**Visit note: chain of hearing-aid shops, demonstration head**

The customer wants a life-size tabletop head and shoulders that wears hearing aids while people listen to what the aids do. The chain will run the heads in its own branches and pay for its own repairs. It needs 150 a year.

**Use**
- Four people listen at once, on the shops' wired headphones with 6.35 mm stereo plugs.
- One touch compares the sound with and without the aid. The customer sets the volume and can see both settings.
- Aids sit as on a patient: behind the ear, with soft 8 mm tips pushed 8 mm in, or with earmoulds.
- With a tip in, the closed ear must present the 1.26 cm³ of IEC 60318-4, within 10 %.
- Aids put out up to 115 dB SPL.
- One ear is light and one dark, to judge an aid's colour.
- Ears wear out. Shop staff must change one without tools in a minute, pulling no harder than 40 N.
- Many aids change program near a magnet. That must not happen here.
- Other ear layouts may follow. They must fit the same head.

**Limits**
- At most 350 mm high, 200 mm wide and 230 mm deep without plugs, to suit the shops' cabinets.
- At most 2 kg, as staff carry it about.
- A hand putting headphones on presses on the crown with 50 N.
- Indoors, 15 to 30 °C.
- It stands on a counter or screws onto a microphone stand (5/8-27 thread).
- Power comes from the shops' 5 V, 2 A adapters with a 5.5 × 2.1 mm barrel plug. A 20 V laptop adapter plugged in by mistake must do no damage.

**Money**
- Build cost of about €500 each.
- No more than €6,000 for tooling in total.

Processes and suppliers are open.

**Design reasoning**

## What the shop counter asks for

The head is an acoustic instrument that strangers handle. Nothing needs to move except the hand controls, so the neck is fixed. Three cases set the sizes:

- **Headphones going on:** 50 N on the crown plus 1.72 kg of own weight (17 N) makes 67 N, or 17 N a foot on average. On a microphone stand, all 67 N passes through the middle of the base.
- **An ear being changed:** up to 40 N outward, about 190 mm above the table.
- **An aid playing into a closed ear:** the volume behind its tip must be right and must not leak.

## Choices that shape the head

| Question | Chosen | Alternative | Why it loses |
|---|---|---|---|
| Shells | filament prints | injection moulding | six large shells share €6,000, so each mould would have to cost under €1,000 |
| Other ear layouts | a removable panel each side | ears set straight into the skull | each new layout needs a new head |
| Holding the ear | snap studs | magnets | they can change an aid's program |
| | | screws from inside | needs a tool and an open head |
| Eardrum | side chamber at the canal's end | longer plain canal | see below |
| Floor of the base | 2.5 mm steel | printed plate of equal thickness | about 70 times softer |

## An ear that sounds closed

The canal is 7.5 mm wide, so that an 8 mm tip seals, and about 25 mm long. Behind a tip 8 mm in, 17 mm remain: 17 × 44.2 mm² = 0.75 cm³. A plain canal would need 28.5 mm behind the tip to reach 1.26 cm³. That makes it 36.5 mm long, and its quarter-wave resonance drops from about 3.4 to 2.3 kHz.

Instead, a ring-shaped chamber lies round the canal: π/4 × (14² − 10²) × 6.5 = 490 mm³. A damping mesh joins it to the canal's end. The total is 1.24 cm³ plus a short passage.

A tip pushed in also traps pressure. A steel capillary of 0.25 mm bore and 5 mm length vents the chamber. Its resistance is 128 × 1.82·10⁻⁵ × 0.005 / (π × 0.00025⁴) ≈ 0.95 GPa·s/m³, so pressure fades in about 8 ms while sound above 20 Hz stays in.

One microphone sits in the end wall of the canal. A second sits 22.5 mm ahead of the canal's axis and hears the room without the aid. The button changes between them, so the aid stays on.

## Ears that come off by hand

The silicone ear is moulded round a stiff nylon carrier. Two studs, 35.5 mm apart, pass through the panel and snap into the microphone holder behind it. The microphone, its chamber and its wiring stay on the panel when the ear is pulled.

Each stud has two prongs, 1.5 mm thick, which bend by 0.5 mm over 8 mm. Their strain is 1.5 × 1.5 × 0.5 / 8² = 1.8 %, or 2.3 % where the 0.15 mm of play puts a prong off centre. Whether sintered nylon bears that repeatedly at the prongs' sharp roots is to be tested; if not, the roots need a fillet. The barbs catch on 45 degrees, so they release under a straight pull. I estimate 18 N on and 30 N off, both to be tested.

The ear's stem is 1 mm longer than its room and presses on a glossy acrylic ring. That is meant to seal the canal without a separate gasket, which a leak test must show.

## Neck and base

The head stands on a 7 mm deck, centred by an oval collar and held by four M3 screws from below. The deck is 6 mm thick at the screw seats, and the shoulders that carry it are 4 mm. A load P on a plate gives a stress of the order of P/t²: 67/4² = 4.2 MPa, against some 25 MPa that printed PLA carries even across its layers.

The screws are the harder case, because PLA creeps. At 0.2 N·m each pulls 333 N. Under a bare button head that is about 23 MPa; under a 9 mm washer it is 333/52 = 6.4 MPa. A disc spring adds 0.15 mm of travel to follow the creep.

The base splits at the upright seam into front and rear shells, tied by the head above and the steel plate below. The plate weighs 0.41 kg and keeps the weight low. On a stand, taken as a disc of 85 mm radius, it sags 0.08 mm under 67 N. A brass socket carries the stand's thread, because 2.5 mm of plate would hold under three turns.

## Hands on the controls

Volume knob, display and source button sit in the flat front wall. The knob is 25 mm wide on a detented encoder, whose bush is backed by a 9 mm long collar behind the wall when the knob is knocked. The button needs 2.5 N over 0.3 mm.

The four jacks, the power inlet and the rocker are in the rear wall. The jacks' shoulders bear on a thickened pad, which takes a plug's pull. Pegs in the board take its push.

## Pieces and how they are made

| Pieces | Material | Process | What it asks of the shape |
|---|---|---|---|
| Skull, face, panels, base shells | PLA | filament printing | flat faces to stand on, except the panels, which stand on edge; pointed roofs over the plate's insert holes |
| Ears | silicone | split moulds, the only form tools | upright walls between overhangs, straight canal pin |
| Ear carriers, microphone holders | PA12 | sintering | chamber open on one side, to be blown clean |
| Chamber lids | acrylic | laser cutting | flat rings |
| Neck foam, display gasket | foam | laser cutting | flat outlines |
| Bottom plate | steel DC01 | laser cutting, powder coating | no bends |
| Stand socket | brass C360 | turning | round, three tapped holes |
| Knob | aluminium 6061-T6 | turning | set screw on the shaft's flat |
| Button cap, foot pads | PLA | filament printing | flat face on the bed |
| Four kinds of board | FR4 | etched, soldered | |

Jacks, inlet, rocker, encoder, switch, display, suction feet, seals and fasteners are bought.

## Leads through the neck

One harness with a 3 mm branch for each side rises through a 28 mm hole. Two foam halves close round the branches and are squeezed from 6 to 4.3 mm, which keeps noise in the base away from the microphones. Slack above the neck lets a panel be laid aside while still plugged in; slack below it lets the plate be lowered to reach its plugs. A clip on each holder takes the lead's pull. Plugs of 4, 6, 10 and 12 ways cannot be swapped between kinds.

Behind the inlet come a fuse and a pass transistor, which cuts the supply off from about 5.7 V and bears 24 V.

## Building and repairing it

1. Glue the face to the skull; fit display and controls to the front shell.
2. Join the base shells, lay in harness and foam, and screw the head on from inside.
3. Plug in the main board on its plate, lift the plate in 10 mm forward of its place, and slide it back until the jacks meet the wall. Its 3.6 mm holes allow for scatter.
4. Plug in the panels, fit three screws each, and push the ears in.

An ear needs no tool. Reaching a microphone takes three panel screws, and reaching the main board takes the plate's eight.

## Check against the brief

| Target | Verdict |
|---|---|
| 350 × 200 × 230 mm | met: 318 high, about 181 over the ears, 207 deep without plugs |
| 2 kg | met: 1.72 kg, to be confirmed on the scales |
| 50 N on the crown | met by estimate: about 4 of 25 MPa in the shoulders, 0.08 mm sag on a stand |
| 1.26 cm³ within 10 % | met by calculation: 1.24 cm³ plus the short passage, between 1.13 and 1.39; frequency response to be tested |
| 115 dB SPL | to be tested; microphones are rated to 130 |
| Four headphones, one-touch comparison, visible settings | parts met: four jacks 16.8 mm apart, one button, a 2.2 inch display; their software isn't in the model and is to be tested |
| Aids worn as on a patient | to be tested with real tips and earmoulds |
| Light and dark ear | met |
| Ear change in a minute, under 40 N | to be tested; 30 N estimated, which tips a head that nobody holds |
| No magnet effect | met by the head itself, with no magnets at the ears; headphones put on over an aid bring their own, so the shops must keep them off it or the head needs a hook for them |
| Other ear layouts | met for layouts with up to two microphones a side, which is what each branch of the harness carries; panels come off with three screws |
| 5/8-27 stand, 5 V adapter | thread met; power met with under 3 of the adapter's 10 W. The recess takes only plug bodies under 11 mm wide: the shops' plugs must be measured, and the recess widened if theirs are thicker |
| 20 V by mistake | to be tested |
| 15 to 30 °C | met: PLA softens 25 °C higher, and the electronics give off under 3 W |
| €500 and €6,000 | not costed; printed shells, flat laser parts and only two ear moulds serve both, but parts and moulds must be priced before release |
| 150 a year | open: 900 large prints, about 17 a week, whose printing hours must be worked out |

Weak spots beyond the brief's indoor use, still open:

- PLA softens at roughly 55 to 60 °C, so the head must not stay in a hot car, and its instructions must say so.
- Nothing is sealed against water; the instructions must allow no more than a damp cloth.

One lies within that use, and I do not accept it: pulling an ear at 30 N gives 5.8 N·m, while the weight resists with only 17 × 0.0765 = 1.3 N·m. The suction feet help on a smooth counter, but staff should hold the head with the other hand. If they don't, it can topple off the counter onto someone's foot. Before release, every head and every spare ear's bag must be marked "Hold the head while you change an ear". The model still lacks this marking. A hand at the crown then needs only (5.8 − 1.3) / 0.318 = 14 N to keep it upright.

design.py (build123d, millimetres) builds the pieces and their assembly, and ends with product, the parts list, where each made piece names the folder of its shop programs. Its other words: bodies: what moves as one, the first standing still; joins: how the copies of a body hold; joints: a tree, each at 0 in the pose drawn; holds_by: the pair that keeps a setting, or hand, or load; stops: copies that meet at the end of a range; cables: drawn only; order: each copy with the way it comes from, and how far; show: about six seconds of the product at work; carries: the load of its use; yearly: how many are made in a year; spec: the ratings, loads, sizes and flows of such a product. Part 1 of 3:

FILE: design.py
from bisect import bisect
from functools import cache
from itertools import accumulate
from math import cos, exp, hypot, pi, radians, sin, sqrt, tanh

from build123d import *

# The head looks along +y, its right ear lies at +x, and y = 0 is the upright seam.

# ---------------------------------------------------------------- the bust
# Table of offsets from the shoulders to the crown. A row is a plane section: y and z of its
# front, y and z of its back, and its half widths at nine stations from front to back.
BUST = [
    (90.5, 60.5, -92.5, 19, (48, 76, 90, 97, 100.5, 101.5, 99, 88.5, 59)),
    (76, 68.5, -79, 35, (46.5, 71, 82, 84.5, 84.5, 83.5, 79.5, 73, 53.5)),
    (64, 76.5, -67.5, 52, (38.5, 61, 70, 71.5, 71, 70.5, 69.5, 63.5, 44)),
    (55.5, 86, -58, 69, (25.5, 42.5, 52, 56.5, 58.5, 58.5, 56.5, 50, 32.5)),
    (53.5, 94.5, -49, 86, (14.5, 27.5, 38.5, 46, 50.5, 51.5, 48.5, 41, 25.5)),
    (58, 102.5, -42, 102, (7, 18, 30, 40.5, 47, 48.5, 45, 36.5, 21.5)),
    (68, 106.5, -38, 116, (6.5, 15.5, 27, 38.5, 46, 48.5, 44.5, 35, 20)),
    (84, 107, -38, 128.5, (9.5, 18, 28, 38, 46, 49, 45, 34.5, 19)),
    (97.5, 112.5, -40.5, 140, (13, 23, 33, 42, 49, 50, 45, 34.5, 19)),
    (103, 125, -47.5, 151, (15.5, 28.5, 39.5, 49.5, 54, 52, 45, 33.5, 18.5)),
    (104.5, 142, -59, 163, (17, 33, 47.5, 57.5, 60, 55.5, 46, 33.5, 18)),
    (106, 162, -70.5, 177, (18.5, 37, 53, 63, 65.5, 60, 49.5, 35.5, 18.5)),
    (104, 184, -79.5, 194, (22.5, 42, 57.5, 67, 69.5, 65, 54.5, 39.5, 21)),
    (100.5, 207, -84, 213, (26.5, 46.5, 61, 69.5, 72.5, 69.5, 59.5, 44, 24)),
    (99.5, 230, -84.5, 232, (27.5, 47.5, 61.5, 70.5, 74.5, 72, 62.5, 46.5, 25.5)),
    (97, 252, -81, 252, (26, 46, 59.5, 68.5, 73.5, 72, 62.5, 46, 25)),
    (91.5, 272, -73.5, 272, (23.5, 41.5, 54.5, 64, 69, 67.5, 58, 41.5, 21.5)),
    (80.5, 290, -62.5, 290, (18, 33.5, 45.5, 54.5, 59, 57.5, 49, 34, 16.5)),
    (64.5, 303, -48.5, 303, (13, 24.5, 34, 41.5, 45, 44.5, 37, 25, 11.5)),
    (45, 311.5, -31.5, 311.5, (7.5, 14.5, 21, 25.5, 28, 28.5, 23, 15, 7)),
    (24, 316.5, -13, 316.5, (3, 6, 8.5, 10, 10.5, 11, 8.5, 6, 3)),
    (8, 318, 4, 318, (0.3, 0.6, 0.9, 1, 1.1, 1, 0.9, 0.6, 0.3)),
]
NECK_ROW, SHOULDER_ROW = 4, 7  # the head's loft starts at the one, the shoulders' ends at the other
JAW_LINE = [(3, 186), (7, 166), (15, 150), (27, 137), (42, 126), (58, 117), (74, 110)]  # y, z of the hollow behind the jaw
JAW_DEPTH, JAW_WIDTH = 4, 8
KEEL_FLANK, KEEL_HALF, KEEL_ENDS, KEEL_TOP = 1, 14, (185, 255), 303  # the soft ridge up to the crown: how far and where its flanks are sunk; z of its ends behind and in front, and where it fades
NAPE_CORD = (21, 152, 9, 25, 1.2)  # x, z, half width, half height, rise

# Face, as relief on the bust. Swellings and hollows: x, z, half width, half height, rise.
SWELLS = {
    "brow": (25, 229, 16, 9, 1.7), "eye socket": (27, 212, 15, 9.5, -4.8), "eye corner": (16, 210, 6.5, 9, -3.6),
    "temple crease": (46, 211.5, 6, 3.5, -1.4), "eyeball": (30, 210.5, 9.5, 7, 2), "cheek": (32, 187, 17, 14, 1.4),
    "nose root": (0, 216, 10, 8, -1.2), "nose fold": (19.5, 175, 4.5, 7, -0.7), "nostril": (8.5, 175.3, 3.2, 1.6, -3.2),
    "philtrum": (0, 164, 3.2, 5, -0.9), "mouth corner": (25, 151.5, 3.5, 3, -1.3), "chin fold": (0, 134, 14, 4, -1.3),
}
NOSE = [(222, 0, 9), (217, 0.2, 8.5), (212, 1.3, 8), (206, 4.5, 8), (200, 8.3, 8.5), (194, 12.3, 9.5), (188, 16.8, 10), (183, 18.4, 10.5), (178.5, 16.6, 10.5), (175, 12.3, 8.5), (172.5, 5, 7.5), (170.5, 0.8, 7), (167, 0, 7)]  # z, rise, half width
NOSE_WING = (10.5, 178.5, 6, 6, 6.5)  # x, z, half width, half height, rise
EYE_X, EYE_Z, EYE_HALF, EYE_SLANT = 30, 209, 13.5, 0.13  # middle of the line from corner to corner
LID_OPEN, LID_RISE, LID_WIDTH = (5.5, 2.5), (1.9, 1.2), (3.2, 3.2)  # upper, lower
MOUTH_HALF, MOUTH_Z, MOUTH_BOW = 25.5, 151.3, 1.2
LIPS = [(30, 0), (24, 1.5), (19, 4.3), (14, 6.4), (10, 8.4), (7.5, 9), (5, 8.3), (2.5, 6.5), (0, 4.1), (-2.5, 4.9), (-5, 5.4), (-8.5, 4.7), (-11.5, 2.6), (-15, 0.3), (-19, 0)]  # height over the lip line, rise

# ---------------------------------------------------------------- the ear (right), in its own frame
# Origin: where the canal meets the seat; x forward, y up, z outward.
EAR_AT, EAR_TILT = (65, 11, 193.5), 10
# Tragus, antitragus and lower crus overhang the concha and keep an earmould in; between them its wall is upright, so that the ear strips off its mould
EAR_RIBS = [  # x, y of the concha's lip, and how far it overhangs; x, y, z of the outline; x, y of the root
    (0.6, -6.5, 1.4, 12.3, -8, 7.5, 11.8, -8), (-0.6, -2.8, 5, 11.2, -1.5, 7.5, 10.7, -1.5), (0.2, 1.5, 3.8, 9.5, 4.5, 7.5, 9, 4.5),
    (0.8, 5.3, 0, 8, 10.5, 7.5, 7.5, 10.5), (-0.3, 7.5, 0, 7, 19, 7.5, 6.5, 18.5), (-2, 9.3, 0, 4, 24.5, 7.5, 3.5, 24),
    (-3.2, 11.5, 0, -1, 27.5, 8, -1.2, 27), (-4.2, 13, 0, -5.5, 31.3, 10, -4.8, 28.3), (-5.7, 11.7, 1.2, -10.5, 33.2, 12.3, -8.5, 28.7),
    (-7.5, 10, 1.3, -16, 31.6, 15, -12, 26), (-10, 8, 0, -22, 26, 17.5, -15, 20.5), (-12.3, 5.5, 0, -26.5, 17.5, 18.5, -17.5, 13),
    (-13.8, 2.3, 0, -28.5, 8, 17.5, -19, 6), (-14.3, -1.3, 0, -28, -2, 15.5, -19, -2), (-13.5, -5, 0, -25.3, -11, 14.5, -17.5, -9),
    (-11.7, -8.2, 0, -20.5, -19, 13, -14.5, -15), (-8.8, -8.6, 1.7, -15, -24.8, 12, -11, -19), (-6, -9.2, 2.2, -9.5, -29.3, 11, -7, -21.5),
    (-3.4, -12, 0, -3.5, -31, 10, -3, -22.5), (-0.8, -14.8, 0, 1.8, -29.3, 9, 0.5, -22.5), (1.2, -14.8, 0, 4.5, -24.8, 8, 3.8, -22.3),
    (2, -12.5, 0, 7.8, -21.5, 7.5, 7.2, -20.7), (1.7, -9.5, 0, 11.2, -15.5, 7.5, 10.7, -15.2),
]
EAR_ROLL, LIP_ROLL, ROOT_H = 3, 1.6, 4.5  # radii of the rolled rim and of the concha's lip; height of the root that sits in the panel
EAR_BACK = [(0.98, 0.88), (0.92, 0.76), (0.82, 0.68), (0.68, 0.64), (0.53, 0.6), (0.43, 0.52), (0.37, 0.42), (0.28, 0.31), (0.14, 0.22), (0.04, 0.11), (0, 0)]  # share of the flare, of the height
EAR_BULGE = (-5, 12, 1.5)  # the concha shows on the ear's back: y, half height, rise
EAR_FOLDS = {  # crests and hollows outside the concha: x, y, z
    "helix": [(-1.2, 8.5, 9.8), (-2, 14, 11), (-2.2, 19, 11.5), (-3.3, 24.5, 12.7), (-5.5, 29, 14.8), (-9.5, 31.2, 17.3), (-15.5, 28.5, 20.3), (-20.5, 22.5, 22.3), (-23.7, 14, 22.7), (-25.7, 5, 21.5), (-25.3, -2.5, 19.5), (-22.5, -11, 17.5), (-17, -19.5, 15.7), (-9, -26, 14.3), (-2, -26.5, 12.7)],
    "scapha": [(-7.5, 27.3, 10.5), (-11, 26.7, 12.3), (-15, 24, 14.3), (-18.3, 18.5, 15.5), (-20.5, 12, 16), (-22, 4, 16), (-21.5, -3, 16.2), (-19, -10, 15.7), (-14, -14.5, 15), (-8.5, -18.5, 14), (-3, -21.5, 12), (3, -22.5, 10.3)],
    "antihelix": [(-2.5, -16, 12.3), (-5, -12.5, 14.8), (-8, -10.3, 16.5), (-12.5, -10, 16.5), (-16, -5, 17.7), (-17.3, 2, 18.2), (-16, 9, 17.7), (-13.5, 16, 16), (-11, 22.5, 13.7)],
    "lower crus": [(-12.5, 8, 16), (-9, 11, 13.8), (-5.3, 14, 10.5)],
    "triangular fossa": [(-6.5, 17, 10.7), (-5.7, 20.5, 9.3), (-6.3, 24, 9.5)],
    "tragus": [(2.3, 7, 10.2), (1.7, 2, 12.3), (0.8, -3, 13.3), (2.5, -9, 12), (3, -14, 11), (1, -17.5, 11.2)],
    "flank of the tragus": [(4, 7.5, 10.2), (4.3, 2, 11.5), (4.3, -3.5, 12.2), (5.3, -9, 11.2), (5, -17, 10.5)],
    "pad": [(1.5, 23.5, 10.5), (3.5, 18, 10.3), (5.7, 10, 9.8), (7.3, 1, 10.6), (8.3, -8, 10.4), (7.5, -16, 9.7)],
}
CONCHA_FLOOR = {
    "cymba": [(-4.8, 12, 4.5), (-7.5, 8.5, 3.7), (-11.5, 5, 3.5), (-15, 1, 4.5)],
    "crus of the helix": [(-0.7, 8, 8.7), (-3.7, 5.7, 8.2), (-7.3, 2.3, 7.2), (-12.5, -2.3, 5.7)],
    "cavum": [(3, 4, 3), (-1, 2, 1.7), (-4.8, -2, 1.7), (-9, -5, 2.3), (-11.5, -8, 4), (-7, -9.5, 5), (-1.5, -7.5, 2.2), (3, -4, 2)],
    "notch": [(-4, -12.5, 5.5), (0, -12.5, 4.5), (2, -10, 3.5)],
}
CONCHA_WALL = [(0.05, 0.2), (0, 0.35), (0.1, 0.52), (0.4, 0.7), (0.85, 0.87)]  # share of the overhang, of the height
CANAL_MOUTH = [(3.2, 3.2, 0, 0, -3.5), (3.9, 4.1, -0.1, -0.2, -1.8), (4.4, 4.8, -0.3, -0.6, 0), (5, 5.5, -0.7, -1.2, 1.5)]  # it widens to an upright oval and bends back into the concha: half axes, x, y, z
ROOT_SUNK = 4.5  # the floor of the panel's pocket, on which the root lies
STEM_D, STEM_L, STEM_TIP, STEM_SQUEEZE = 18, 13.5, 1.5, 1  # its bevelled end seals on the chamber's lid with about 4 N
CANAL_D, CANAL_TOP = 7.5, -1.5  # takes real ear tips; straight behind its first bend, so that its pin can be drawn
CARRIER_T, CARRIER_COVER, CARRIER_HOLE = 3, 1.5, 14  # a stiff plate in the root, the silicone round its rim, and the way for the canal
KEY_D, CARRIER_KEYS = 4, [(-7.5, 22.5), (-9.5, 16), (-2.5, 11.5), (-12, 9), (-12.5, 1.5), (-11, -6), (-7.5, -12.5), (5.5, -9.5)]  # the silicone runs through these
EAR_STUDS, COLLAR_D, COLLAR_END = (19.5, -16), 8, 6  # y of the two snap studs; their collars centre the ear in the panel
PRONG_W, PRONG_T, PRONG_SPAN, PRONG_PLAY = 4, 1.5, 5.5, (0.15, 0.4)  # play in the holder's window, along and across their bending
BARB, BARB_LAND, BARB_NOSE = 0.5, 0.4, (1, 2.7)  # it catches on 45 degrees, and leads in on 20

# ---------------------------------------------------------------- head shells
WALL, EYE_ROOM, NAPE_ROOM = 8, 4, 4.5  # the wall steps in behind the eyes, and thickens into the neck flange
PANEL_T, LEDGE_DEPTH = 3.75, 4.25
SEAM, LIP, OUTER_LIP, INNER_LIP = 0.35, 3, 2.6, 3  # width of a seam's line; overlap behind it; where the two lips end under the skin
NECK_Z, FLANGE = 104, 8
BROW_Z, BROW_SLANT = 250, 30  # the forehead seam: where its plane crosses y = 0, and its slope
OVAL_AT, OVAL_LONG, OVAL_WIDE, OVAL_LEAN = (3.7, 213), 150, 90, 18.5
LEDGE, LEDGE_TIP_Z = 6, 155
PANEL_SCREWS = {"top": (21, 262), "rear": (-35.5, 206), "front": (47, 181.5)}  # y, z; each stands square to the skin
RECESS_D, HEAD_SUNK = 6.9, 2
SEAT_SUNK, PANEL_BOSS_D, SKULL_SEAT_D, FACE_SEAT_D, SEAT_L = 6, 6.5, 10.5, 9, 9
SEAT_RIB, RIB_WAYS = (18, 7), {"top": (0, 0, 1), "rear": (0, -1, 0), "front": (0, 1, 0)}  # a rib ties each seat into the wall
NECK_SEAT, COLLAR_H, LEAD_WAY = (27, 23), 4, 28  # half axes of the collar's seat in the head; the way through the neck
NECK_SCREWS = [(side * x, y) for x, y in ((32, -18), (31, 17)) for side in (1, -1)]
HEAD_DOWELS = [(side * 35, -LIP, NECK_Z + FLANGE / 2) for side in (1, -1)]
FOAM_D, FOAM_T, FOAM_NOTCH, FOAM_LEAD_X = 38, 6, 2.6, 4  # it lies in the collar, where the head squeezes it by 28 %

# ---------------------------------------------------------------- behind the panels, in the ear's frame
SOCKET_T, SOCKET_RIM, ROOT_PLAY = 8, 2.5, 0.3
COLLAR_SLOT = 1  # the lower collar locates the ear; the upper one only clocks it, in a slot that is so much longer than wide
HOLDER_L, HOLDER_D, HOLDER_PILOT = 15, 22.5, (21, 1.2)  # the canal ends at the holder's back, 25 mm from the concha
HOLDER_SCREWS, LUG_W, HOLDER_LUG = (35, -28), 11, 6  # y of the holder's own screws, clear of the ear's pocket; width and thickness of its lugs
# The eardrum is a chamber of 0.49 cm3 behind a mesh of 33 MPa s/m3. With an ear tip 8 mm in, the closed ear has the 1.26 cm3 of IEC 60318-4.
CHAMBER, DRUM_AT, DRUM_D, DRUM_SUNK = (10, 14, 6.5), 6.8, 3.2, 1  # the chamber's two diameters and its depth; y, size and seat of its hole
LID_T = 1.5  # a glued ring shuts the chamber
# The static vent has 0.95 GPa s/m3: pressure behind an ear tip dies away in 8 ms, and sound above 20 Hz stays in.
VENT_D, VENT_BORE, VENT_L, VENT_WAY = 1.6, 0.25, 5, 225  # a capillary from the chamber into the head, and its angle round the canal
VENT_PORT, VENT_GLUED = (1, 1), 1.7  # size and length of the hole behind its shoulder; its seat
CANAL_SEAL_AT, CANAL_SEAL, CANAL_GROOVE = 3, (16, 1.5), (2, 1.2)  # y; bore and cord; width and depth, which squeeze it by 20 %
CANAL_SCREWS, CANAL_BOSS = [(side * 13, CANAL_SEAL_AT) for side in (1, -1)], (6.5, 7)
CANAL_BOARD, CANAL_SOCKET = (33, 22.5), 9
SOUND_D, MESH_D, CANAL_MESH_D, MESH_T = 2, 7, 5.5, 0.2  # the meshes damp both kinds of microphone port flat to 10 kHz
EAR_LEAD_D, CLIP_Y, CLIP_Z, CLIP_TOP, CLIP_POST = 3, 44.5, 20, 23.5, (9, 8)  # a clip on the holder takes the pull of the lead
PORT_AT, PORT_RECESS, PORT_FLOOR, PORT_BEVEL, PORT_PAD = (22.5, -3.4), (14.4, 7.6), 1, (1.8, 2.7), 4.5
MIC_PITCH, MIC_BOARD, MIC_PORT_D = 7.6, (12.5, 38), 0.7  # port to screw; the reference board; the microphone's sound hole
MIC_SOCKET = 14.8  # the ear lead plugs in this far above the port, the canal lead as far below
RING_BORE, RING_CORD, RING_SEAT = 3, 2, (7.6, 1.8)  # on its mesh the ring is squeezed by 20 %

# ---------------------------------------------------------------- base
BASE_HALF, BASE_FRONT, BASE_BACK, BASE_FLAT, BASE_FULL = 89, 65, -70, 50, (3.3, 2.7)  # plan: flat front and back; sides fuller in front than behind
BASE_Z, BASE_WALL, BASE_SKIN, BASE_UNDER, DECK_T = 13, 4, 1.8, 2.15, 7
RIM_LINE = (4.5, 0.7, 0.3)  # the fine line round the front shell: over the rim, wide, deep
DECK_Z, INSIDE_BACK = NECK_Z - DECK_T, BASE_BACK + BASE_WALL
PLATE_T, PLATE_INSET, PLATE_SIDE_R, PLATE_CORNERS = 2.5, 2.5, 280, (27, 31)  # corners: front, back
PLATE_Z, PLATE_CLEAR = BASE_Z - PLATE_T, 3.6  # coarse holes let the plate slide until the jacks bear on the wall
PLATE_SCREWS = [(side * x, y) for x, y in ((66, -59.5), (81, -15), (81, 9), (45, 57.5)) for side in (1, -1)]
BOSS_D, BOSS_H = 10, 10
BASE_DOWELS = [(side * x, -LIP, z) for x, z in ((81, BASE_Z + BOSS_H / 2), (37, DECK_Z + 3.3)) for side in (1, -1)]
FEET = [(side * 63, y) for y in (-42, 38) for side in (1, -1)]
FOOT_D, FOOT_NECK, FOOT_H, PAD_D = 27, 12.5, 8, 18
STAND_AT, STAND_THREAD, STAND_PITCH = (0, 10), 15.875, 25.4 / 27  # 5/8-27 UNS microphone stand thread
STAND_FLANGE, STAND_T, STAND_D, STAND_L, STAND_PCD, STAND_EDGE = 40, 6, 22, 14, 31, 0.5
STAND_SCREWS = [(STAND_PCD / 2 * cos(radians(a)), STAND_PCD / 2 * sin(radians(a))) for a in (90, 210, 330)]

# ---------------------------------------------------------------- rear wall and main board
PCB_T, PCB_CORNER, PCB_HOLE, STANDOFF_L, STANDOFF_D = 1.6, 2, 3.2, 8, 4.2
MAIN_Z = PLATE_Z + STANDOFF_L
MAIN_TOP = MAIN_Z + PCB_T
MAIN_GAP, MAIN_CORNER = 1.2, 4  # between the board and the rear wall
MAIN_HALF, MAIN_BACK, MAIN_FRONT, MAIN_NOTCH = 60, INSIDE_BACK + MAIN_GAP, 12, 14
MAIN_SCREWS = [(side * 56, y) for y in (-58, 6) for side in (1, -1)]
MAIN_SOCKETS = {"ears": (-34, 6.5), "control": (35, 6.5)}
JACK_PITCH, JACK_FIRST, JACK_AXIS, JACK_NOSE, JACK_SLEEVE, JACK_BORE = 16.8, -41.3, 8.1, 9, 7.8, 6.35  # 6.35 mm jack, IEC 60603-11
JACKS = [JACK_FIRST + k * JACK_PITCH for k in range(4)]
JACK_NOSE_L, JACK_BODY = 8.9, (15.8, 24.2, 14.5)
JACK_PAD_X, JACK_PAD_W, JACK_PAD_Y = (JACKS[0] + JACKS[-1]) / 2, JACKS[-1] - JACKS[0] + 15, BASE_BACK + JACK_NOSE_L  # here the wall is as thick as the noses are long
JACK_PEGS = [(0, y, 2.5) for y in (15, 29)]  # they take the push of a plug off the solder
SLEEVE_L, SUPPLY_Y = 2.5, INSIDE_BACK + 0.3  # inlet and switch stand clear of the wall
JACK_PINS = [(side * 5.715, 13 + k * 6.35, 1.5) for side in (1, -1) for k in range(3)]  # x, y from the mouth, hole
INLET_X, INLET_AXIS, INLET_RECESS, INLET_SUNK, BARREL_D, BARREL_PIN = 27, 6.5, 11.2, 2.8, 5.5, 2.1  # 5.5 x 2.1 mm barrel, IEC 60130-10
INLET_PINS = [(0, 13.7, 1.6), (0, 7.7, 1.6), (4.7, 10.7, 1.6)]
ROCKER_X, ROCKER_Z, ROCKER_Y, ROCKER_OPENING = 45.5, 30.8, -64.5, (9.8, 17.2)
ROCKER_W, ROCKER_R, ROCKER_THROW, ROCKER_FLANK = 9, 9, 28, 52
ROCKER_PINS = [(0, 7.5, 1.4), (0, 12.2, 1.4), (3.8, 3.5, 1.4), (-3.8, 3.5, 1.4)]  # two contacts, two legs
PLUG_D, PLUG_L, RELIEF_L, LEAD_D = 10.2, 19.5, 13.5, 3.8
FERRITE_D, FERRITE_ENDS = 14.5, ((-28.5, -120, 19.5), (-44, -103, 13.5))

# ---------------------------------------------------------------- front wall and control board
CONTROL_Z, KNOB_X, BUTTON_X = 42.8, 46, -41
WINDOW, WINDOW_BEVEL, WINDOW_LAND = (47.5, 35), 1.8, 0.6
GLASS_SEAT_Y = BASE_FRONT - WINDOW_BEVEL - WINDOW_LAND
GLASS, MODULE = (55.2, 40.1, 3.8), (67.2, 40.1)
MODULE_HOLES, MODULE_HOLE_D = (61.2, 34.1), 2.7
GASKET_T, GASKET_FITTED = 2, 1.35  # squeezed by a third
MODULE_Y = GLASS_SEAT_Y - GASKET_FITTED - GLASS[2]  # the front of its board
HEADER_X, HEADER_WAYS, HEADER_PITCH = 32.1, 9, 2.54  # the module's own row; pin 1 is at the top
HEADER_BASE, HEADER_PIN = 2.5, (0.64, 6)  # standard 2.54 mm header: width and free length of its pins
HEADER_H, HEADER_DEEP, HEADER_GAP = 8.5, 6.5, 0.5  # standard socket; the bosses set the gap, and the pins end 1 short of its floor
HEADER_PINS = [(0, ((HEADER_WAYS - 1) / 2 - k) * HEADER_PITCH, 1) for k in range(HEADER_WAYS)]
CONTROL_Y = MODULE_Y - PCB_T - HEADER_BASE - HEADER_GAP - HEADER_H  # the front of the control board
CONTROL_BOARD, CONTROL_HOLES, CONTROL_SOCKET = (114, 38), (104, 29), (5, -4)
ENCODER_BODY, ENCODER_BUSH, SHAFT_D, SHAFT_FLAT, SHAFT_TOP = (12, 4.5), (7, 11.5), 6, 4.5, 29.5  # EC11: 6 x 25 mm shaft with a flat
ENCODER_PINS = [(-2.5, -7.5, 1), (0, -7.5, 1), (2.5, -7.5, 1), (-5.6, 0, 2.6), (5.6, 0, 2.6), (-2.5, 7, 1), (2.5, 7, 1)]
KNOB_D, KNOB_TOP_D, KNOB_L, KNOB_EDGE, KNOB_BORE_L, KNOB_SCREW_AT = 25, 23.5, 14.5, 1, 11.5, 5.5
KNOB_SEAT = (27.5, 1)
BUSH_COLLAR = (14, 9)  # backs the encoder's bush when the knob is knocked
KNOB_Y = BASE_FRONT - 0.5
SWITCH_BODY, SWITCH_STEM, SWITCH_TOP, SWITCH_TRAVEL = (12, 3.6), 3.8, 7.3, 0.3  # 12 mm tactile switch, square stem
SWITCH_PINS = [(a * 6.25, b * 2.5, 1.3) for a in (1, -1) for b in (1, -1)]
CAP_W, CAP_PROUD, CAP_GRIP, CAP_PLAY = 10, 1.6, 2.5, 0.4
CAP_LUG = (6, 1.5)  # two lugs behind the wall keep the cap on its stem

# ---------------------------------------------------------------- fasteners and plugs
INSERT_D, INSERT_L, INSERT_HOLE = 4, 5, 7
INSERT_PROUD = 0.1  # the control board rests on the brass
M3_CLEAR, M4_CLEAR, SMALL_CLEAR, SMALL_PILOT = 3.4, 4.5, 2.4, 1.8
# A long screw's 333 N (0.2 N m) press the print with 6.4 MPa under its wide washer; its disc spring has 0.15 to take up creep with.
WASHER, WASHER_SEAT = (9, 3.2, 0.8), (10, 1)  # ISO 7093 M3; its spot-faced seat under the neck deck
DISC, DISC_FITTED = (8, 3.2, 0.5), 0.55  # DIN 2093, 0.7 high when free
DOWEL_D, DOWEL_L, DOWEL_GLUED, DOWEL_SLIP = 3, 12, 3.1, 3.3
PLAY, LEAD_IN, SET_SCREW_L, STUD_L = 0.3, 0.4, 10, 12
GH_PITCH, GH_DEEP, GH_HIGH, GH_MATED = 1.25, 4.25, 4.05, 7.3  # JST GH, keyed and latched
CANAL_WAYS, MIC_WAYS, HARNESS_WAYS, CONTROL_WAYS = 4, 6, 10, 12  # no plug fits a socket of another kind
CONTACT_GRIP = 0.04

SIDES = (1, -1)  # right, left
UP, FORWARD, RIGHT = (0, 0, 1), (0, 1, 0), (1, 0, 0)
DOWN, BACKWARD = (0, 0, -1), (0, -1, 0)
CUT = Mode.SUBTRACT


# ================================================================ sculpted bodies
def fair(points, closed=False):
    """The fair cubic curve through points, as a function of a point's (fractional) number."""
    n, poles = len(points), [tuple(p) for p in points]
    for _ in range(25):
        poles = [tuple((6 * p - a - b) / 4 for p, a, b in zip(points[k], poles[k - 1], poles[(k + 1) % n])) if closed or 0 < k < n - 1 else poles[k] for k in range(n)]
    beyond = lambda end, inner: tuple(2 * a - b for a, b in zip(end, inner))
    poles = [poles[-1], *poles, *poles[:2]] if closed else [beyond(*poles[:2]), *poles, beyond(poles[-1], poles[-2])]

    def at(t):
        t = t % n if closed else t
        k = min(max(int(t), 0), len(poles) - 4)
        t -= k
        w = ((1 - t) ** 3, 3 * t**3 - 6 * t * t + 4, -3 * t**3 + 3 * t * t + 3 * t + 1, t**3)
        return tuple((w[0] * a + w[1] * b + w[2] * c + w[3] * d) / 6 for a, b, c, d in zip(*poles[k:k + 4]))
    return at


def spaced(first, counts):
    """Numbers from first on, with counts[k] even steps in the k-th whole one."""
    return [first + k + j / n for k, n in enumerate(counts) for j in range(n)] + [first + len(counts)]


def sampled(points, each):
    """Points along the fair curve through the given ones."""
    return list(map(fair(points), spaced(0, [each] * (len(points) - 1))))


def looked_up(line, key):
    """The values of a falling table at key, or None outside it."""
    for a, b in zip(line, line[1:]):
        if b[0] <= key <= a[0]:
            return [p + (q - p) * (key - a[0]) / (b[0] - a[0]) for p, q in zip(a[1:], b[1:])]


def bell(a, b=0):
    return exp(-a * a - b * b)


def step(a):
    return (1 + tanh(a)) / 2


def ring(points, stations=None):
    """A closed spline through points."""
    return Wire([Edge.make_spline(points, periodic=True, parameters=stations or list(range(len(points) + 1)))])


bust_row = fair([(*row[:4], *row[4]) for row in BUST])
jaw_line = [(y, z, 0.45 * sin(radians(10 * k))) for k, (y, z) in enumerate(sampled(JAW_LINE, 3))]  # fades out at both ends
nose_line, lip_line = sampled(NOSE, 6), sampled(LIPS, 6)


@cache
def bust_section(row):
    """The bust's outline at a row, as a function of the station: 0 the back, 10 the front, 20 the back again."""
    y_front, z_front, y_back, z_back, *widths = bust_row(row)
    across = fair([(w,) for w in (0, *widths[::-1], 0, *(-w for w in widths))], closed=True)

    def at(station):
        along = (1 - cos(station * pi / (len(widths) + 1))) / 2
        x, y, z = across(station)[0], y_back + (y_front - y_back) * along, z_back + (z_front - z_back) * along
        hollow = sum(bell((y - a) / JAW_WIDTH, (z - b) / JAW_WIDTH) * share for a, b, share in jaw_line if abs(z - b) < 3 * JAW_WIDTH)
        return Vector(x - JAW_DEPTH * hollow * tanh(x / 15), y, z)
    return at


def face_relief(x, z):
    """How far brows, eyes, nose and lips stand forward of the bust."""
    rise = sum(h * bell((x - side * cx) / w, (z - cz) / t) for cx, cz, w, t, h in SWELLS.values() for side in (SIDES if cx else (1,)))
    x = abs(x)
    # nose: a ridge with a wing on each side
    ridge, width = looked_up(nose_line, z) or (0, 1)
    wing_x, wing_z, wing_w, wing_t, wing_h = NOSE_WING
    rise += hypot(ridge * exp(-((x / width) ** 2.2)), wing_h * exp(-(hypot((x - wing_x) / wing_w, (z - wing_z) / wing_t) ** 3.5)))
    # lids: two bands round an almond
    across, over = (x - EYE_X) / EYE_HALF, z - EYE_Z - EYE_SLANT * (x - EYE_X)
    for way, opening, lid, wide, soft in zip(SIDES, LID_OPEN, LID_RISE, LID_WIDTH, (0.8, 2)):
        past = way * over - opening * (1 - across * across)
        rise += lid * step(past / 0.7) * step((wide - past) / soft) * step((1.1 - abs(across)) * 6)
    # lips: their profile shrinks toward the corners of the mouth
    full, over = max(1 - (x / (MOUTH_HALF + 3)) ** 2, 0), z - MOUTH_Z - MOUTH_BOW * bell((x - 9) / 6)
    lips = looked_up(lip_line, over / (0.3 + 0.7 * full)) or (0,)
    return rise + lips[0] * full**1.9 - 0.6 * bell(over / 0.9) * step((MOUTH_HALF - x) / 2)


def skull_relief(x, y, z):
    """How far the cords of the nape stand out of the bust, and the flanks of the crown's ridge lie under it."""
    flank = (hypot(x, 1) - 1) / KEEL_HALF
    keel = KEEL_FLANK * flank * exp((1 - flank * flank) / 2) * step((z - KEEL_ENDS[y > 0]) / 12) * step((KEEL_TOP - z) / 10)
    cord_x, cord_z, cord_w, cord_t, cord_h = NAPE_CORD
    return cord_h * bell((abs(x) - cord_x) / cord_w, (z - cord_z) / cord_t) * (y < 0) - keel


def bust_loft(rows, half_steps, depth=0, scalp=False, features=False):
    """The bust between the first and the last of rows, or what lies depth under its skin."""
    stations, rings = spaced(0, half_steps + half_steps[::-1]), []
    for row in rows:
        outline, points = bust_section(row), []
        for station in stations[:-1]:
            p = outline(station)
            normal = (outline(station + 0.2) - outline(station - 0.2)).cross(bust_section(row + 0.1)(station) - bust_section(row - 0.1)(station)).normalized()
            if scalp and rows[0] < row < rows[-1]:
                p += normal * skull_relief(*p)
            if depth:
                p -= normal * (depth + (depth == WALL) * NAPE_ROOM * bell((p.Y + 15) / 45, (p.Z - NECK_Z) / 12))
            if depth == WALL:
                p -= Vector(0, EYE_ROOM * bell(p.X / 40, (p.Z - EYE_Z) / 15) * step((p.Y - BASE_FRONT) / 5), 0)
            if features and p.Y > BASE_FRONT - 25:
                p += Vector(0, face_relief(p.X, p.Z) * step((p.Y - BASE_FRONT) / 5), 0)
            points.append(p)
        if depth and row in (rows[0], rows[-1]):  # the ends are flat
            back, front = points[0], points[len(points) // 2]
            points = [Vector(p.X, p.Y, back.Z + (front.Z - back.Z) * (p.Y - back.Y) / (front.Y - back.Y)) for p in points]
        rings.append(ring(points, stations))
    return Solid.make_loft(rings)


ROUND_STEPS, SCALP_STEPS = [2, 2, 2, 3, 3, 3, 3, 2, 2, 2], [5, 4, 2, 3, 3, 3, 3, 2, 3, 5]


@cache
def head(depth=0):
    """The head without its features; under the skin it ends one row short of the crown."""
    return bust_loft(spaced(NECK_ROW, [3] * (len(BUST) - NECK_ROW - (2 if depth else 1))), ROUND_STEPS if depth else SCALP_STEPS, depth, scalp=not depth)


def head_with_face():
    """The same, drawn finely where mouth, nose and eyes lie."""
    return bust_loft(spaced(NECK_ROW, [3, 3, 3, 3, 3, 9, 22, 24, 16, 28, 7, 3, 3, 3, 3, 3, 3]), [2, 2, 2, 3, 3, 3, 4, 8, 13, 17], scalp=True, features=True)


def base_plan(inset=0):
    """The base seen from above."""
    middle, half, quarter = (BASE_FRONT + BASE_BACK) / 2, (BASE_FRONT - BASE_BACK) / 2 - inset, 16
    reach = BASE_HALF - BASE_FLAT - inset
    side = []
    for k in range(2 * quarter + 1):
        a, b = sin(k * pi / 2 / quarter), cos(k * pi / 2 / quarter)
        full = BASE_FULL[b < 0]
        r = (abs(a) ** full + abs(b) ** full) ** (-1 / full)
        side.append((BASE_FLAT + reach * r * a, middle + half * r * b))
    with BuildSketch() as plan:
        with BuildLine():
            for s in SIDES:
                Spline([(s * x, y) for x, y in side], tangents=[(s, 0), (-s, 0)])
                Line((-BASE_FLAT, middle + s * half), (BASE_FLAT, middle + s * half))
        make_face()
    return plan.sketch


@cache
def base_body(depth=0, top=NECK_Z + 2 * COLLAR_H, bottom=BASE_Z - 2):
    """The shoulders, trimmed by the upright wall; or what lies depth under them."""
    shoulders = bust_loft(spaced(0, [3] * SHOULDER_ROW), ROUND_STEPS, depth)
    with BuildPart() as body:
        add(shoulders)
        extrude(shoulders.faces().filter_by(GeomType.PLANE).sort_by(Axis.Z)[0], amount=80, dir=DOWN)
        extrude(Pos(0, 0, bottom) * base_plan(depth), amount=top - bottom, dir=UP, mode=Mode.INTERSECT)
    return body.part


def relief(lines, soft):
    """The height of a smooth surface through lines of crests and hollows, as a function of x and y."""
    spots = [p for line in lines.values() for p in sampled(line, 6)]

    def height(p):
        x, y = p.X, p.Y
        weights = [((x - a) ** 2 + (y - b) ** 2 + soft) ** -3.5 for a, b, _ in spots]
        return sum(w * spot[2] for w, spot in zip(weights, spots)) / sum(weights)
    return height


def evenly(points, count):
    """count points at even steps along a chain, from its start to one step short of its end."""
    run = [0, *accumulate((b - a).length for a, b in zip(points, points[1:]))]
    spots = [(bisect(run, s := run[-1] * k / count) - 1, s) for k in range(count)]
    return [points[k] + (points[k + 1] - points[k]) * ((s - run[k]) / (run[k + 1] - run[k])) for k, s in spots]


def rounded(points, passes):
    for _ in range(passes):
        points = [points[0], *((a + b * 2 + c) / 4 for a, b, c in zip(points, points[1:], points[2:])), points[-1]]
    return points


@cache
def ear_rings():
    """Rings from the canal through its mouth, over the concha's floor, up under its lip, out to the rim, and back to the root."""
    top, floor, lifted = relief(EAR_FOLDS, 5), relief(CONCHA_FLOOR, 9), lambda p, z: Vector(p.X, p.Y, z)
    rows = list(map(fair(EAR_RIBS, closed=True), spaced(0, [5] * len(EAR_RIBS))[:-1]))
    lips, edges = [Vector(row[:2]) for row in rows], [Vector(row[3:5]) for row in rows]
    bellies = [lip + (edge - lip).normalized() * row[2] for lip, edge, row in zip(lips, edges, rows)]
    ribs = []
    for k, (row, lip, edge, belly) in enumerate(zip(rows, lips, edges, bellies)):
        z, root, way, reach = row[5], Vector(row[6:]), (edge - lip).normalized(), (edge - lip).length
        # the mouth, and the floor from there to the foot of the wall
        out = sum((bellies[(k + j) % len(rows)].normalized() for j in range(-9, 10)), Vector()).normalized()
        mouth = [Vector(x + a * out.X, y + b * out.Y, high) for a, b, x, y, high in sampled(CANAL_MOUTH, 2)]
        free = max(belly.length - lifted(mouth[-1], 0).length, 0)
        ground = [mouth[-1] + (belly - mouth[-1]) * (j / 8) * free / (free + 1.5) for j in range(1, 9)]
        ground = [lifted(p, floor(p) + (mouth[-1].Z - floor(p)) * bell(j * free / 8 / 1.5)) for j, p in enumerate(ground, 1)]
        # the wall leans in over the floor
        low = ground[-1].Z
        high = max(top(lip + way * LIP_ROLL) - LIP_ROLL, low + 0.3)
        wall = [lifted(belly + (lip - belly) * share, low + (high - low) * up) for share, up in CONCHA_WALL]
        # the folds, rolled down to the lip and to the rim
        folds = []
        for j in range(51):
            at = reach * (1 - cos(j * pi / 50)) / 2
            inner, outer = (sqrt(1 - max(1 - inset / r, 0) ** 2) for inset, r in ((at, LIP_ROLL), (reach - at, EAR_ROLL)))
            p = lip + way * at
            folds.append(lifted(p, z + (high + (top(p) - high) * inner - z) * outer))
        back = [lifted(root + (edge - root) * flare, ROOT_H + (z - ROOT_H) * up) for flare, up in EAR_BACK]
        bulge_y, bulge_half, bulge = EAR_BULGE
        back = [p + way * bulge * bell((root.Y - bulge_y) / bulge_half, (up - 0.3) / 0.22) * step(-root.X / 3 - 2) for p, (_, up) in zip(back, EAR_BACK)]
        front = rounded(mouth[-2:-1] + evenly([mouth[-1], *ground, *wall, folds[0]], 26) + evenly(folds, 36), 1)
        ribs.append([*mouth[:-2], *front, folds[-1], *back, *(lifted(root, ROOT_H - (ROOT_H + ROOT_SUNK) * j / 12) for j in range(1, 13))])
    return [rounded([points[-1], *points, points[0]], 1)[1:-1] for points in zip(*ribs)]


def ear_root(more):
    """The outline of the ear's root, grown by more."""
    root = [Vector(row[6:]) for row in EAR_RIBS]
    outward = [(b - a).normalized().cross(Vector(UP)) for a, b in zip(root[-1:] + root[:-1], root[1:] + root[:1])]
    return Face(ring([p + n * more for p, n in zip(root, outward)]))


# ================================================================ places and plain features
def facing(origin, way):
    """A place whose z axis points that way."""
    return Plane(origin=origin, z_dir=way).location


def ear_frame(side=1):
    """On the ear's seat, z outward and y up."""
    x, y, z = EAR_AT
    return Plane(origin=(side * x, y, z), x_dir=(0, side, 0), z_dir=(side * cos(radians(EAR_TILT)), 0, -sin(radians(EAR_TILT)))).location


def behind_ear(side, forward, up, depth):
    """A place depth behind the ear's seat, z inward and y up."""
    return ear_frame(side) * Pos(side * forward, up, -depth) * Rot(0, 180, 0)


def on_front(x, y, z=CONTROL_Z):
    """A place behind the front wall, z forward and y up."""
    return Plane(origin=(x, y, z), x_dir=(-1, 0, 0), z_dir=FORWARD).location


def corners(size):
    return [(a * size[0] / 2, b * size[1] / 2) for a in SIDES for b in SIDES]


HERE = [Location()]


def rods(places, d, z0, z1, mode=Mode.ADD):
    """A cylinder from z0 to z1 at each place."""
    with Locations(*[place * Pos(0, 0, (z0 + z1) / 2) for place in places]):
        Cylinder(d / 2, abs(z1 - z0), mode=mode)


def block(size, z0, z1, at=(0, 0), mode=Mode.ADD):
    with Locations((*at, (z0 + z1) / 2)):
        Box(*size, abs(z1 - z0), mode=mode)


def turned(profile):
    """The solid that an outline of (radius, z) sweeps about z."""
    with BuildPart() as part:
        with BuildSketch(Plane.XZ):
            with BuildLine():
                Polyline(profile, close=True)
            make_face()
        revolve(axis=Axis.Z)
    return part.part


def bores(places, d, depth, lead=LEAD_IN, above=0.5):
    """A hole with a lead-in or countersink, down from each place."""
    tool = turned([(0, above), (d / 2 + lead, above), (d / 2 + lead, 0), (d / 2, -lead), (d / 2, -depth), (0, -depth)])
    with Locations(*places):
        add(tool, mode=CUT)


def countersinks(places, depth, above):
    """Recess and hole for an M3 countersunk screw whose head's face lies at each place."""
    bores([place * Pos(0, 0, (RECESS_D - 6.72) / 2) for place in places], M3_CLEAR, depth, (RECESS_D - M3_CLEAR) / 2, above)


def across(outline, half=100):
    """A prism right across the product, on an outline of (y, z)."""
    with BuildPart() as part:
        with BuildSketch(Plane.YZ):
            with BuildLine():
                Polyline(outline, close=True)
            make_face()
        extrude(amount=half, both=True)
    return part.part


def band(y0, y1, z0=0, z1=330):
    return across([(y0, z0), (y1, z0), (y1, z1), (y0, z1)])


def neck_strip(y0, y1):
    return band(y0, y1, NECK_Z - 3, 165)


# Seams run square to the skin, so that no shell ends in a feather edge.
AROUND = range(0, 360, 5)


def on_skin(start, way):
    """Where a line from inside the head meets its skin, and the skin's normal there."""
    return max(head().find_intersection_points(Axis(start, way)), key=lambda hit: hit[0].dot(Vector(way)))


@cache
def oval_line(inset):
    """Points and normals round the right panel, inset from its seam."""
    spots = [Vector((OVAL_LONG / 2 - inset) * cos(radians(a)), (OVAL_WIDE / 2 - inset) * sin(radians(a))).rotate(Axis.Z, 90 + OVAL_LEAN) + Vector(OVAL_AT) for a in AROUND]
    return [on_skin((0, spot.X, spot.Y), RIGHT) for spot in spots]


def oval(*steps, start=0):
    """A plug through the right wall, by steps of (inset, depth) from outside in; its rings start that far round from the top."""
    first = AROUND.index(start)
    rings = [[p - normal * depth for p, normal in oval_line(inset)[first:] + oval_line(inset)[:first]] for inset, depth in steps]
    outside, inside = ([Vector(x, p.Y, p.Z) for p in points] for x, points in ((90, rings[0]), (30, rings[-1])))
    return Solid.make_loft([ring(points) for points in (outside, *rings, inside)], ruled=True)


BROW = Plane(origin=(0, 0, BROW_Z)).rotated((BROW_SLANT, 0, 0))


@cache
def brow_line():
    """Points round the head in the plane of the forehead seam, each with the skin's normal and the way down the skin."""
    hits = [on_skin(BROW.origin, BROW.x_dir * -sin(radians(a)) - BROW.y_dir * cos(radians(a))) for a in AROUND]
    return [(p, normal, (normal * normal.dot(BROW.z_dir) - BROW.z_dir).normalized()) for p, normal in hits]


def face_zone(back, gap, depth, lip):
    """All that lies before back and under the forehead seam, which runs in to depth, down by lip, and on through the wall."""
    rings = [[p + down * d - normal * k for p, normal, down in brow_line()] for d, k in ((gap, -3), (gap, depth), (lip, depth), (lip, WALL + 3))]
    wide = [Vector(1.3 * p.X, 1.7 * p.Y, p.Z) for p in rings[0]]
    floor, lid = [Vector(p.X, p.Y, 0) for p in wide], [BROW.origin + (p - BROW.origin) / 2 for p, _, _ in brow_line()]
    return Solid.make_loft([ring(points) for points in (floor, wide, *rings, lid)], ruled=True) & band(back, 150)


@cache
def screw_spot(name):
    return on_skin((0, *PANEL_SCREWS[name]), RIGHT)


def seats(names, sides=SIDES, sunk=SEAT_SUNK):
    """Where the named panel screws lie, sunk under the skin; y points along the seat's rib."""
    flipped = lambda v, side: Vector(side * v.X, v.Y, v.Z)
    spots = [(flipped(p - normal * sunk, side), flipped(normal, side), Vector(RIB_WAYS[name])) for name in names for p, normal in [screw_spot(name)] for side in sides]
    return [Plane(origin=p, x_dir=way.cross(normal), z_dir=normal).location for p, normal, way in spots]


def panel_boss(more):
    """A cone that guides the panel onto its seat"""
    r = PANEL_BOSS_D / 2 + more
    return turned([(0, 0), (r, 0), (r + 1.5, 2.6), (0, 2.6)])


SKULL_SEATS, FACE_SEATS = ("top", "rear"), ("front",)
neck_inserts = lambda way: [facing((x, y, NECK_Z), DOWN) for x, y in NECK_SCREWS if y * way > 0]
plate_inserts = lambda way: [facing((x, y, BASE_Z), DOWN) for x, y in PLATE_SCREWS if y * way > 0]
dowels = lambda points, way=FORWARD: [facing(p, way) for p in points]
holder_screws = lambda side, depth: [behind_ear(side, 0, y, depth) for y in HOLDER_SCREWS]
neck_seats = lambda way: [facing((x, y, DECK_Z + WASHER_SEAT[1]), DOWN) for x, y in NECK_SCREWS if y * way > 0]
ear_studs = lambda z=0: [Pos(0, y, z) for y in EAR_STUDS]
module_places = lambda y: [facing((x, y, CONTROL_Z + z), BACKWARD) for x, z in corners(MODULE_HOLES)]
control_places = lambda y: [facing((x, y, CONTROL_Z + z), BACKWARD) for x, z in corners(CONTROL_HOLES)]


# ================================================================ head
@cache
def head_room():
    """The hollow of the head over its neck flange, the seat of the base's collar, and the way through the flange."""
    with BuildPart() as room:
        add(head(WALL))
        add(band(-100, 130, 0, NECK_Z + FLANGE), mode=CUT)
        with BuildSketch(Plane.XY.offset(NECK_Z - 1)):
            Ellipse(*NECK_SEAT)
        extrude(amount=1 + COLLAR_H + PLAY)
        rods(HERE, LEAD_WAY, NECK_Z, NECK_Z + FLANGE + 1)
    return room.part


def lip_room(strip, body, mode):
    """The layer of a wall that lies inside body, or outside it."""
    with BuildPart() as layer:
        add(strip)
        add(body, mode=mode)
    return layer.part


def panel_openings(names, seat_d, start):
    """Cuts both windows; behind their ledges stand bosses with a heat-set insert each"""
    r, window = seat_d / 2, oval((0, -3), (0, LEDGE_DEPTH), (LEDGE, LEDGE_DEPTH), (LEDGE, WALL + 2), start=start)
    long, wide = SEAT_RIB
    rib = across([(0, -0.5), (long, -3.5), (r + 2, 0.5 - SEAT_L), (0, 0.5 - SEAT_L)], wide / 2)
    add([window, window.mirror(Plane.YZ)], mode=CUT)
    with Locations(seats(names)):
        add(turned([(0, 0), (r, 0), (r, -1), (r - 0.8, -SEAT_L), (0, -SEAT_L)]) + rib)
        add(panel_boss(PLAY), mode=CUT)
    bores(seats(names), INSERT_D, INSERT_HOLE)

def make_skull():
    with BuildPart() as skull:
        add(head())
        add(band(-100, 130, 0, NECK_Z), mode=CUT)
        add(head_room(), mode=CUT)
        # seams: an outer lip down the neck, an inner one under the forehead
        add(lip_room(neck_strip(-LIP, 2), head(OUTER_LIP), Mode.INTERSECT), mode=CUT)
        add(face_zone(-SEAM / 2, -SEAM / 2, INNER_LIP, LIP), mode=CUT)
        panel_openings(SKULL_SEATS, SKULL_SEAT_D, 180)
        bores(neck_inserts(-1), INSERT_D, INSERT_HOLE - 0.5)
        bores(dowels(HEAD_DOWELS), DOWEL_GLUED, DOWEL_L / 2)
    return skull.part


def make_face_shell():
    with BuildPart() as face:
        add(head_with_face())
        add(band(-100, 130, 0, NECK_Z), mode=CUT)
        add(face_zone(-LIP, SEAM / 2, OUTER_LIP, LIP + PLAY), mode=Mode.INTERSECT)
        add(head_room(), mode=CUT)
        add(lip_room(neck_strip(-LIP - 2, SEAM / 2), head(INNER_LIP), CUT), mode=CUT)
        panel_openings(FACE_SEATS, FACE_SEAT_D, 0)
        add(band(-LIP - 1, 6, LEDGE_TIP_Z, LEDGE_TIP_Z + 10), mode=CUT)  # blunts the tip of the ledge
        rods(seats(["top"]), SKULL_SEAT_D + 2 * PLAY, -SEAT_L, 2.6, CUT)  # room for the skull's top seats
        bores(neck_inserts(1), INSERT_D, INSERT_HOLE - 0.5)
        bores(dowels(HEAD_DOWELS, BACKWARD), DOWEL_SLIP, DOWEL_L / 2 + 1)
    return face.part


@cache
def make_right_panel():
    ear, port = ear_frame(), ear_frame() * Pos(*PORT_AT)
    with BuildPart() as room:
        add(head(PANEL_T))
        # socket of the ear, bosses of the microphone holder, and the pad of the reference microphone
        loft([ear * Pos(0, 0, lift) * ear_root(SOCKET_RIM + more) for lift, more in ((-SOCKET_T, 0), (4, 3.5))], ruled=True, mode=CUT)
        with Locations(holder_screws(1, SOCKET_T)):
            add(turned([(0, 0), (LUG_W / 2, 0), (LUG_W / 2 + 3, -SOCKET_T - 2), (0, -SOCKET_T - 2)]), mode=CUT)
        for lift, more in ((-PORT_PAD, 0), (4, 2.5)):
            with BuildSketch(Plane(port * Pos(-5, 0, lift))):
                RectangleRounded(21 + 2 * more, 2 * (MIC_PITCH + 4 + more), 4 + more)
        loft(ruled=True, mode=CUT)
    with BuildPart() as panel:
        add(head())
        add(oval((SEAM, -3), (SEAM, WALL + 2)), mode=Mode.INTERSECT)
        add(room.part, mode=CUT)
        with Locations(seats(PANEL_SCREWS, [1])):
            add(panel_boss(0))
        countersinks(seats(PANEL_SCREWS, [1], HEAD_SUNK), SEAT_SUNK, 5)
        # ear: a pocket of the root's own outline; its floor locates the carrier's collars from outside and the microphone holder from inside
        extrude(ear * Pos(0, 0, -ROOT_SUNK) * ear_root(ROOT_PLAY), amount=12 + ROOT_SUNK, dir=Plane(ear).z_dir, mode=CUT)
        bores([ear * Pos(0, 0, -ROOT_SUNK)], STEM_D + PLAY, SOCKET_T)
        upper, lower = (ear * place for place in ear_studs(-ROOT_SUNK))
        bores([lower], COLLAR_D + PLAY, SOCKET_T, 0.3, 0.1)
        for lift, more in ((0.1, 0.3), (0, 0.3), (-0.3, 0), (-SOCKET_T, 0)):
            with BuildSketch(Plane(upper * Pos(0, 0, lift))):
                SlotCenterToCenter(COLLAR_SLOT, COLLAR_D + PLAY + 2 * more, rotation=90)
        loft(ruled=True, mode=CUT)
        bores([behind_ear(1, 0, 0, SOCKET_T)], HOLDER_PILOT[0] + PLAY, HOLDER_PILOT[1] + PLAY, 0.3)
        bores(holder_screws(1, SOCKET_T), INSERT_D, INSERT_HOLE - 0.5)
        # reference port: the upper screw's hole and the sound hole open into the recess
        for inset, lift in ((PORT_BEVEL[0], 0), (0, PORT_BEVEL[1]), (0, 6)):
            with BuildSketch(Plane(port * Pos(0, MIC_PITCH / 2, PORT_FLOOR + lift))):
                SlotOverall(*(size - 2 * inset for size in PORT_RECESS), rotation=90)
        loft(ruled=True, mode=CUT)
        rods([port], SOUND_D, PORT_FLOOR + 0.5, -PORT_PAD - 1, CUT)
        bores([port * Pos(0, MIC_PITCH, PORT_FLOOR)], SMALL_PILOT, PORT_FLOOR + PORT_PAD + 1, 0.5)
        bores([behind_ear(1, PORT_AT[0], PORT_AT[1] - MIC_PITCH, PORT_PAD)], SMALL_PILOT, 5.6)
        rods([behind_ear(1, *PORT_AT, PORT_PAD)], RING_SEAT[0], -RING_SEAT[1], 1, CUT)
    return panel.part


def make_left_panel():
    with BuildPart() as panel:
        add(mirror(make_right_panel(), Plane.YZ, mode=Mode.PRIVATE))
    return panel.part


@cache
def carrier_body():
    """The part of the right ear's carrier that lies in the silicone."""
    with BuildPart() as body:
        extrude(ear_root(-CARRIER_COVER), amount=CARRIER_T, dir=DOWN)
        rods(HERE, CARRIER_HOLE, -CARRIER_T, 0, CUT)
        rods([Pos(*key) for key in CARRIER_KEYS], KEY_D, -CARRIER_T, 0, CUT)
        rods(ear_studs(), COLLAR_D, -COLLAR_END, 0)
    return body.part


def prong():
    """Its barb bears on the far edge of the holder's window."""
    outer, inner, catch = PRONG_SPAN / 2, PRONG_SPAN / 2 - PRONG_T, -SOCKET_T - HOLDER_LUG
    crest, (nose_in, nose_l) = outer + PRONG_PLAY[0] + BARB, BARB_NOSE
    land, tip = catch - BARB - BARB_LAND, catch - BARB - BARB_LAND - nose_l
    return across([(inner - 0.5, -COLLAR_END), (outer, -COLLAR_END), (outer, catch + PRONG_PLAY[0]), (crest, catch - BARB), (crest, land),
                   (crest - nose_in, tip), (inner, tip), (inner, -COLLAR_END - 0.5)], PRONG_W / 2)


def make_right_ear_carrier():
    """The ear is moulded round it and through its holes. Its studs snap into the microphone holder from outside; magnets would switch a hearing aid to its telephone program"""
    with BuildPart() as carrier:
        add(carrier_body())
        chamfer(carrier.edges().group_by(Axis.Z)[0], LEAD_IN)
        with Locations([place * Rot(0, 0, 90 * side) for place in ear_studs() for side in SIDES]):
            add(prong())
    return carrier.part


def make_left_ear_carrier():
    with BuildPart() as carrier:
        add(mirror(make_right_ear_carrier(), Plane.YZ, mode=Mode.PRIVATE))
    return carrier.part


@cache
def ear_body():
    """The right ear with its stem and canal, and no room yet for the carrier."""
    with BuildPart() as body:
        add(Solid.make_loft([ring(points) for points in ear_rings()]))
        add(turned([(0, 0.5 - ROOT_SUNK), (STEM_D / 2, 0.5 - ROOT_SUNK), (STEM_D / 2, STEM_TIP - STEM_L), (STEM_D / 2 - STEM_TIP, -STEM_L), (0, -STEM_L)]))
        rods(HERE, CANAL_D, -STEM_L, CANAL_TOP, CUT)
    return body.part


@cache
def make_right_ear():
    with BuildPart() as ear:
        add(ear_body())
        add(carrier_body(), mode=CUT)
    return ear.part


def make_left_ear():
    with BuildPart() as ear:
        add(mirror(make_right_ear(), Plane.YZ, mode=Mode.PRIVATE))
    return ear.part


CUP_FLOOR = STEM_L - STEM_SQUEEZE - SOCKET_T + LID_T  # in the holder's frame
VENT_PLACE = Rot(0, 0, VENT_WAY) * facing((CHAMBER[1] / 2 + VENT_PORT[1], 0, CUP_FLOOR + CHAMBER[2] / 2), RIGHT)


def make_microphone_holder():
    """A cup over the ear's stem, with the bony part of the canal and the eardrum. It stays on the panel when the ear is pulled off"""
    floor, low = CUP_FLOOR, min(HOLDER_SCREWS)
    (pilot_d, pilot_l), (chamber_in, chamber_out, chamber_l), (groove_w, groove_t) = HOLDER_PILOT, CHAMBER, CANAL_GROOVE
    with BuildPart() as holder:
        with BuildSketch():
            with Locations((0, (CLIP_Y + low) / 2)):
                Rectangle(LUG_W, CLIP_Y - low)
            with Locations((0, low)):
                Circle(LUG_W / 2)
        extrude(amount=HOLDER_LUG)
        rods([Pos(0, y) for y in HOLDER_SCREWS], M3_CLEAR, 0, HOLDER_LUG, CUT)
        # windows for the ear's studs, each with a lead-in
        for place in ear_studs():
            for z, more in ((0, BARB), (2 * BARB, 0), (HOLDER_LUG, 0)):
                with BuildSketch(Plane(place * Pos(0, 0, z))):
                    Rectangle(PRONG_SPAN + 2 * (PRONG_PLAY[0] + more), PRONG_W + 2 * (PRONG_PLAY[1] + more))
            loft(ruled=True, mode=CUT)
        # clip: the lead is pushed through a throat into a seat that is a little smaller than itself
        block(CLIP_POST, 0, CLIP_TOP, (0, CLIP_Y))
        rods([Pos(0, CLIP_Y, CLIP_Z) * Rot(0, 90, 0)], EAR_LEAD_D - 0.3, -CLIP_POST[0], CLIP_POST[0], CUT)
        add(across([(CLIP_Y + s * half, z) for s in SIDES for half, z in [(1.1, CLIP_Z), (1.1, CLIP_TOP - 1), (1.8, CLIP_TOP)][::s]]), mode=CUT)
        # body, with the pilot that enters the panel and the bosses of the board
        with BuildSketch():
            with Locations((0, CANAL_SEAL_AT / 2)):
                SlotCenterToCenter(CANAL_SEAL_AT, HOLDER_D, rotation=90)
        extrude(amount=HOLDER_L)
        add(turned([(0, 0), (pilot_d / 2, 0), (pilot_d / 2, 0.3 - pilot_l), (pilot_d / 2 - 0.3, -pilot_l), (0, -pilot_l)]))
        with BuildSketch(Plane.XY.offset(HOLDER_L)):
            SlotCenterPoint((0, CANAL_SEAL_AT), CANAL_SCREWS[0], CANAL_BOSS[0])
        extrude(amount=-CANAL_BOSS[1])
        bores([Pos(*p, HOLDER_L) for p in CANAL_SCREWS], SMALL_PILOT, 5.5)
        # cup and canal; the chamber lies round the canal, under its lid, and is vented through the wall
        bores([Pos(0, 0, -pilot_l) * Rot(180, 0, 0)], STEM_D + PLAY, floor + pilot_l, 0.3)
        rods(HERE, CANAL_D, 0, HOLDER_L, CUT)
        add(make_tube(chamber_out, chamber_in, floor, floor + chamber_l), mode=CUT)
        rods([VENT_PLACE], VENT_PORT[0], -VENT_PORT[1] - 0.5, 0, CUT)
        rods([VENT_PLACE], VENT_GLUED, 0, VENT_L, CUT)
        # eardrum: a short passage leads from the canal's end to the mesh over the chamber's hole
        with BuildSketch(Plane.XY.offset(HOLDER_L)):
            with Locations((0, DRUM_AT / 2)):
                SlotCenterToCenter(DRUM_AT, CANAL_MESH_D + PLAY, rotation=90)
        extrude(amount=-DRUM_SUNK, mode=CUT)
        rods([Pos(0, DRUM_AT)], DRUM_D, floor + chamber_l / 2, HOLDER_L, CUT)
        add(Pos(0, CANAL_SEAL_AT, HOLDER_L) * make_tube(CANAL_SEAL[0] + 2 * groove_w, CANAL_SEAL[0], -groove_t, 0), mode=CUT)
    return holder.part


def make_chamber_lid():
    """Glued on the floor of the holder's cup; the ear's stem seals on its smooth face"""
    with BuildPart() as lid:
        with BuildSketch():
            Circle(STEM_D / 2)
            Circle(CANAL_D / 2, mode=CUT)
        extrude(amount=LID_T)
    return lid.part


def make_neck_foam():
    """Half of a grommet: two are laid round the ear leads in the base's collar, and keep the base's noise out"""
    with BuildPart() as foam:
        with BuildSketch() as plan:
            Circle(FOAM_D / 2)
            Rectangle(2 * FOAM_D, FOAM_D, align=(Align.CENTER, Align.MAX), mode=CUT)
            with Locations([(s * FOAM_LEAD_X, 0) for s in SIDES]):
                Circle(FOAM_NOTCH / 2, mode=CUT)
            fillet([v for v in plan.vertices() if abs(v.X) > FOAM_D / 4], 0.5)
        extrude(amount=FOAM_T)
    return foam.part
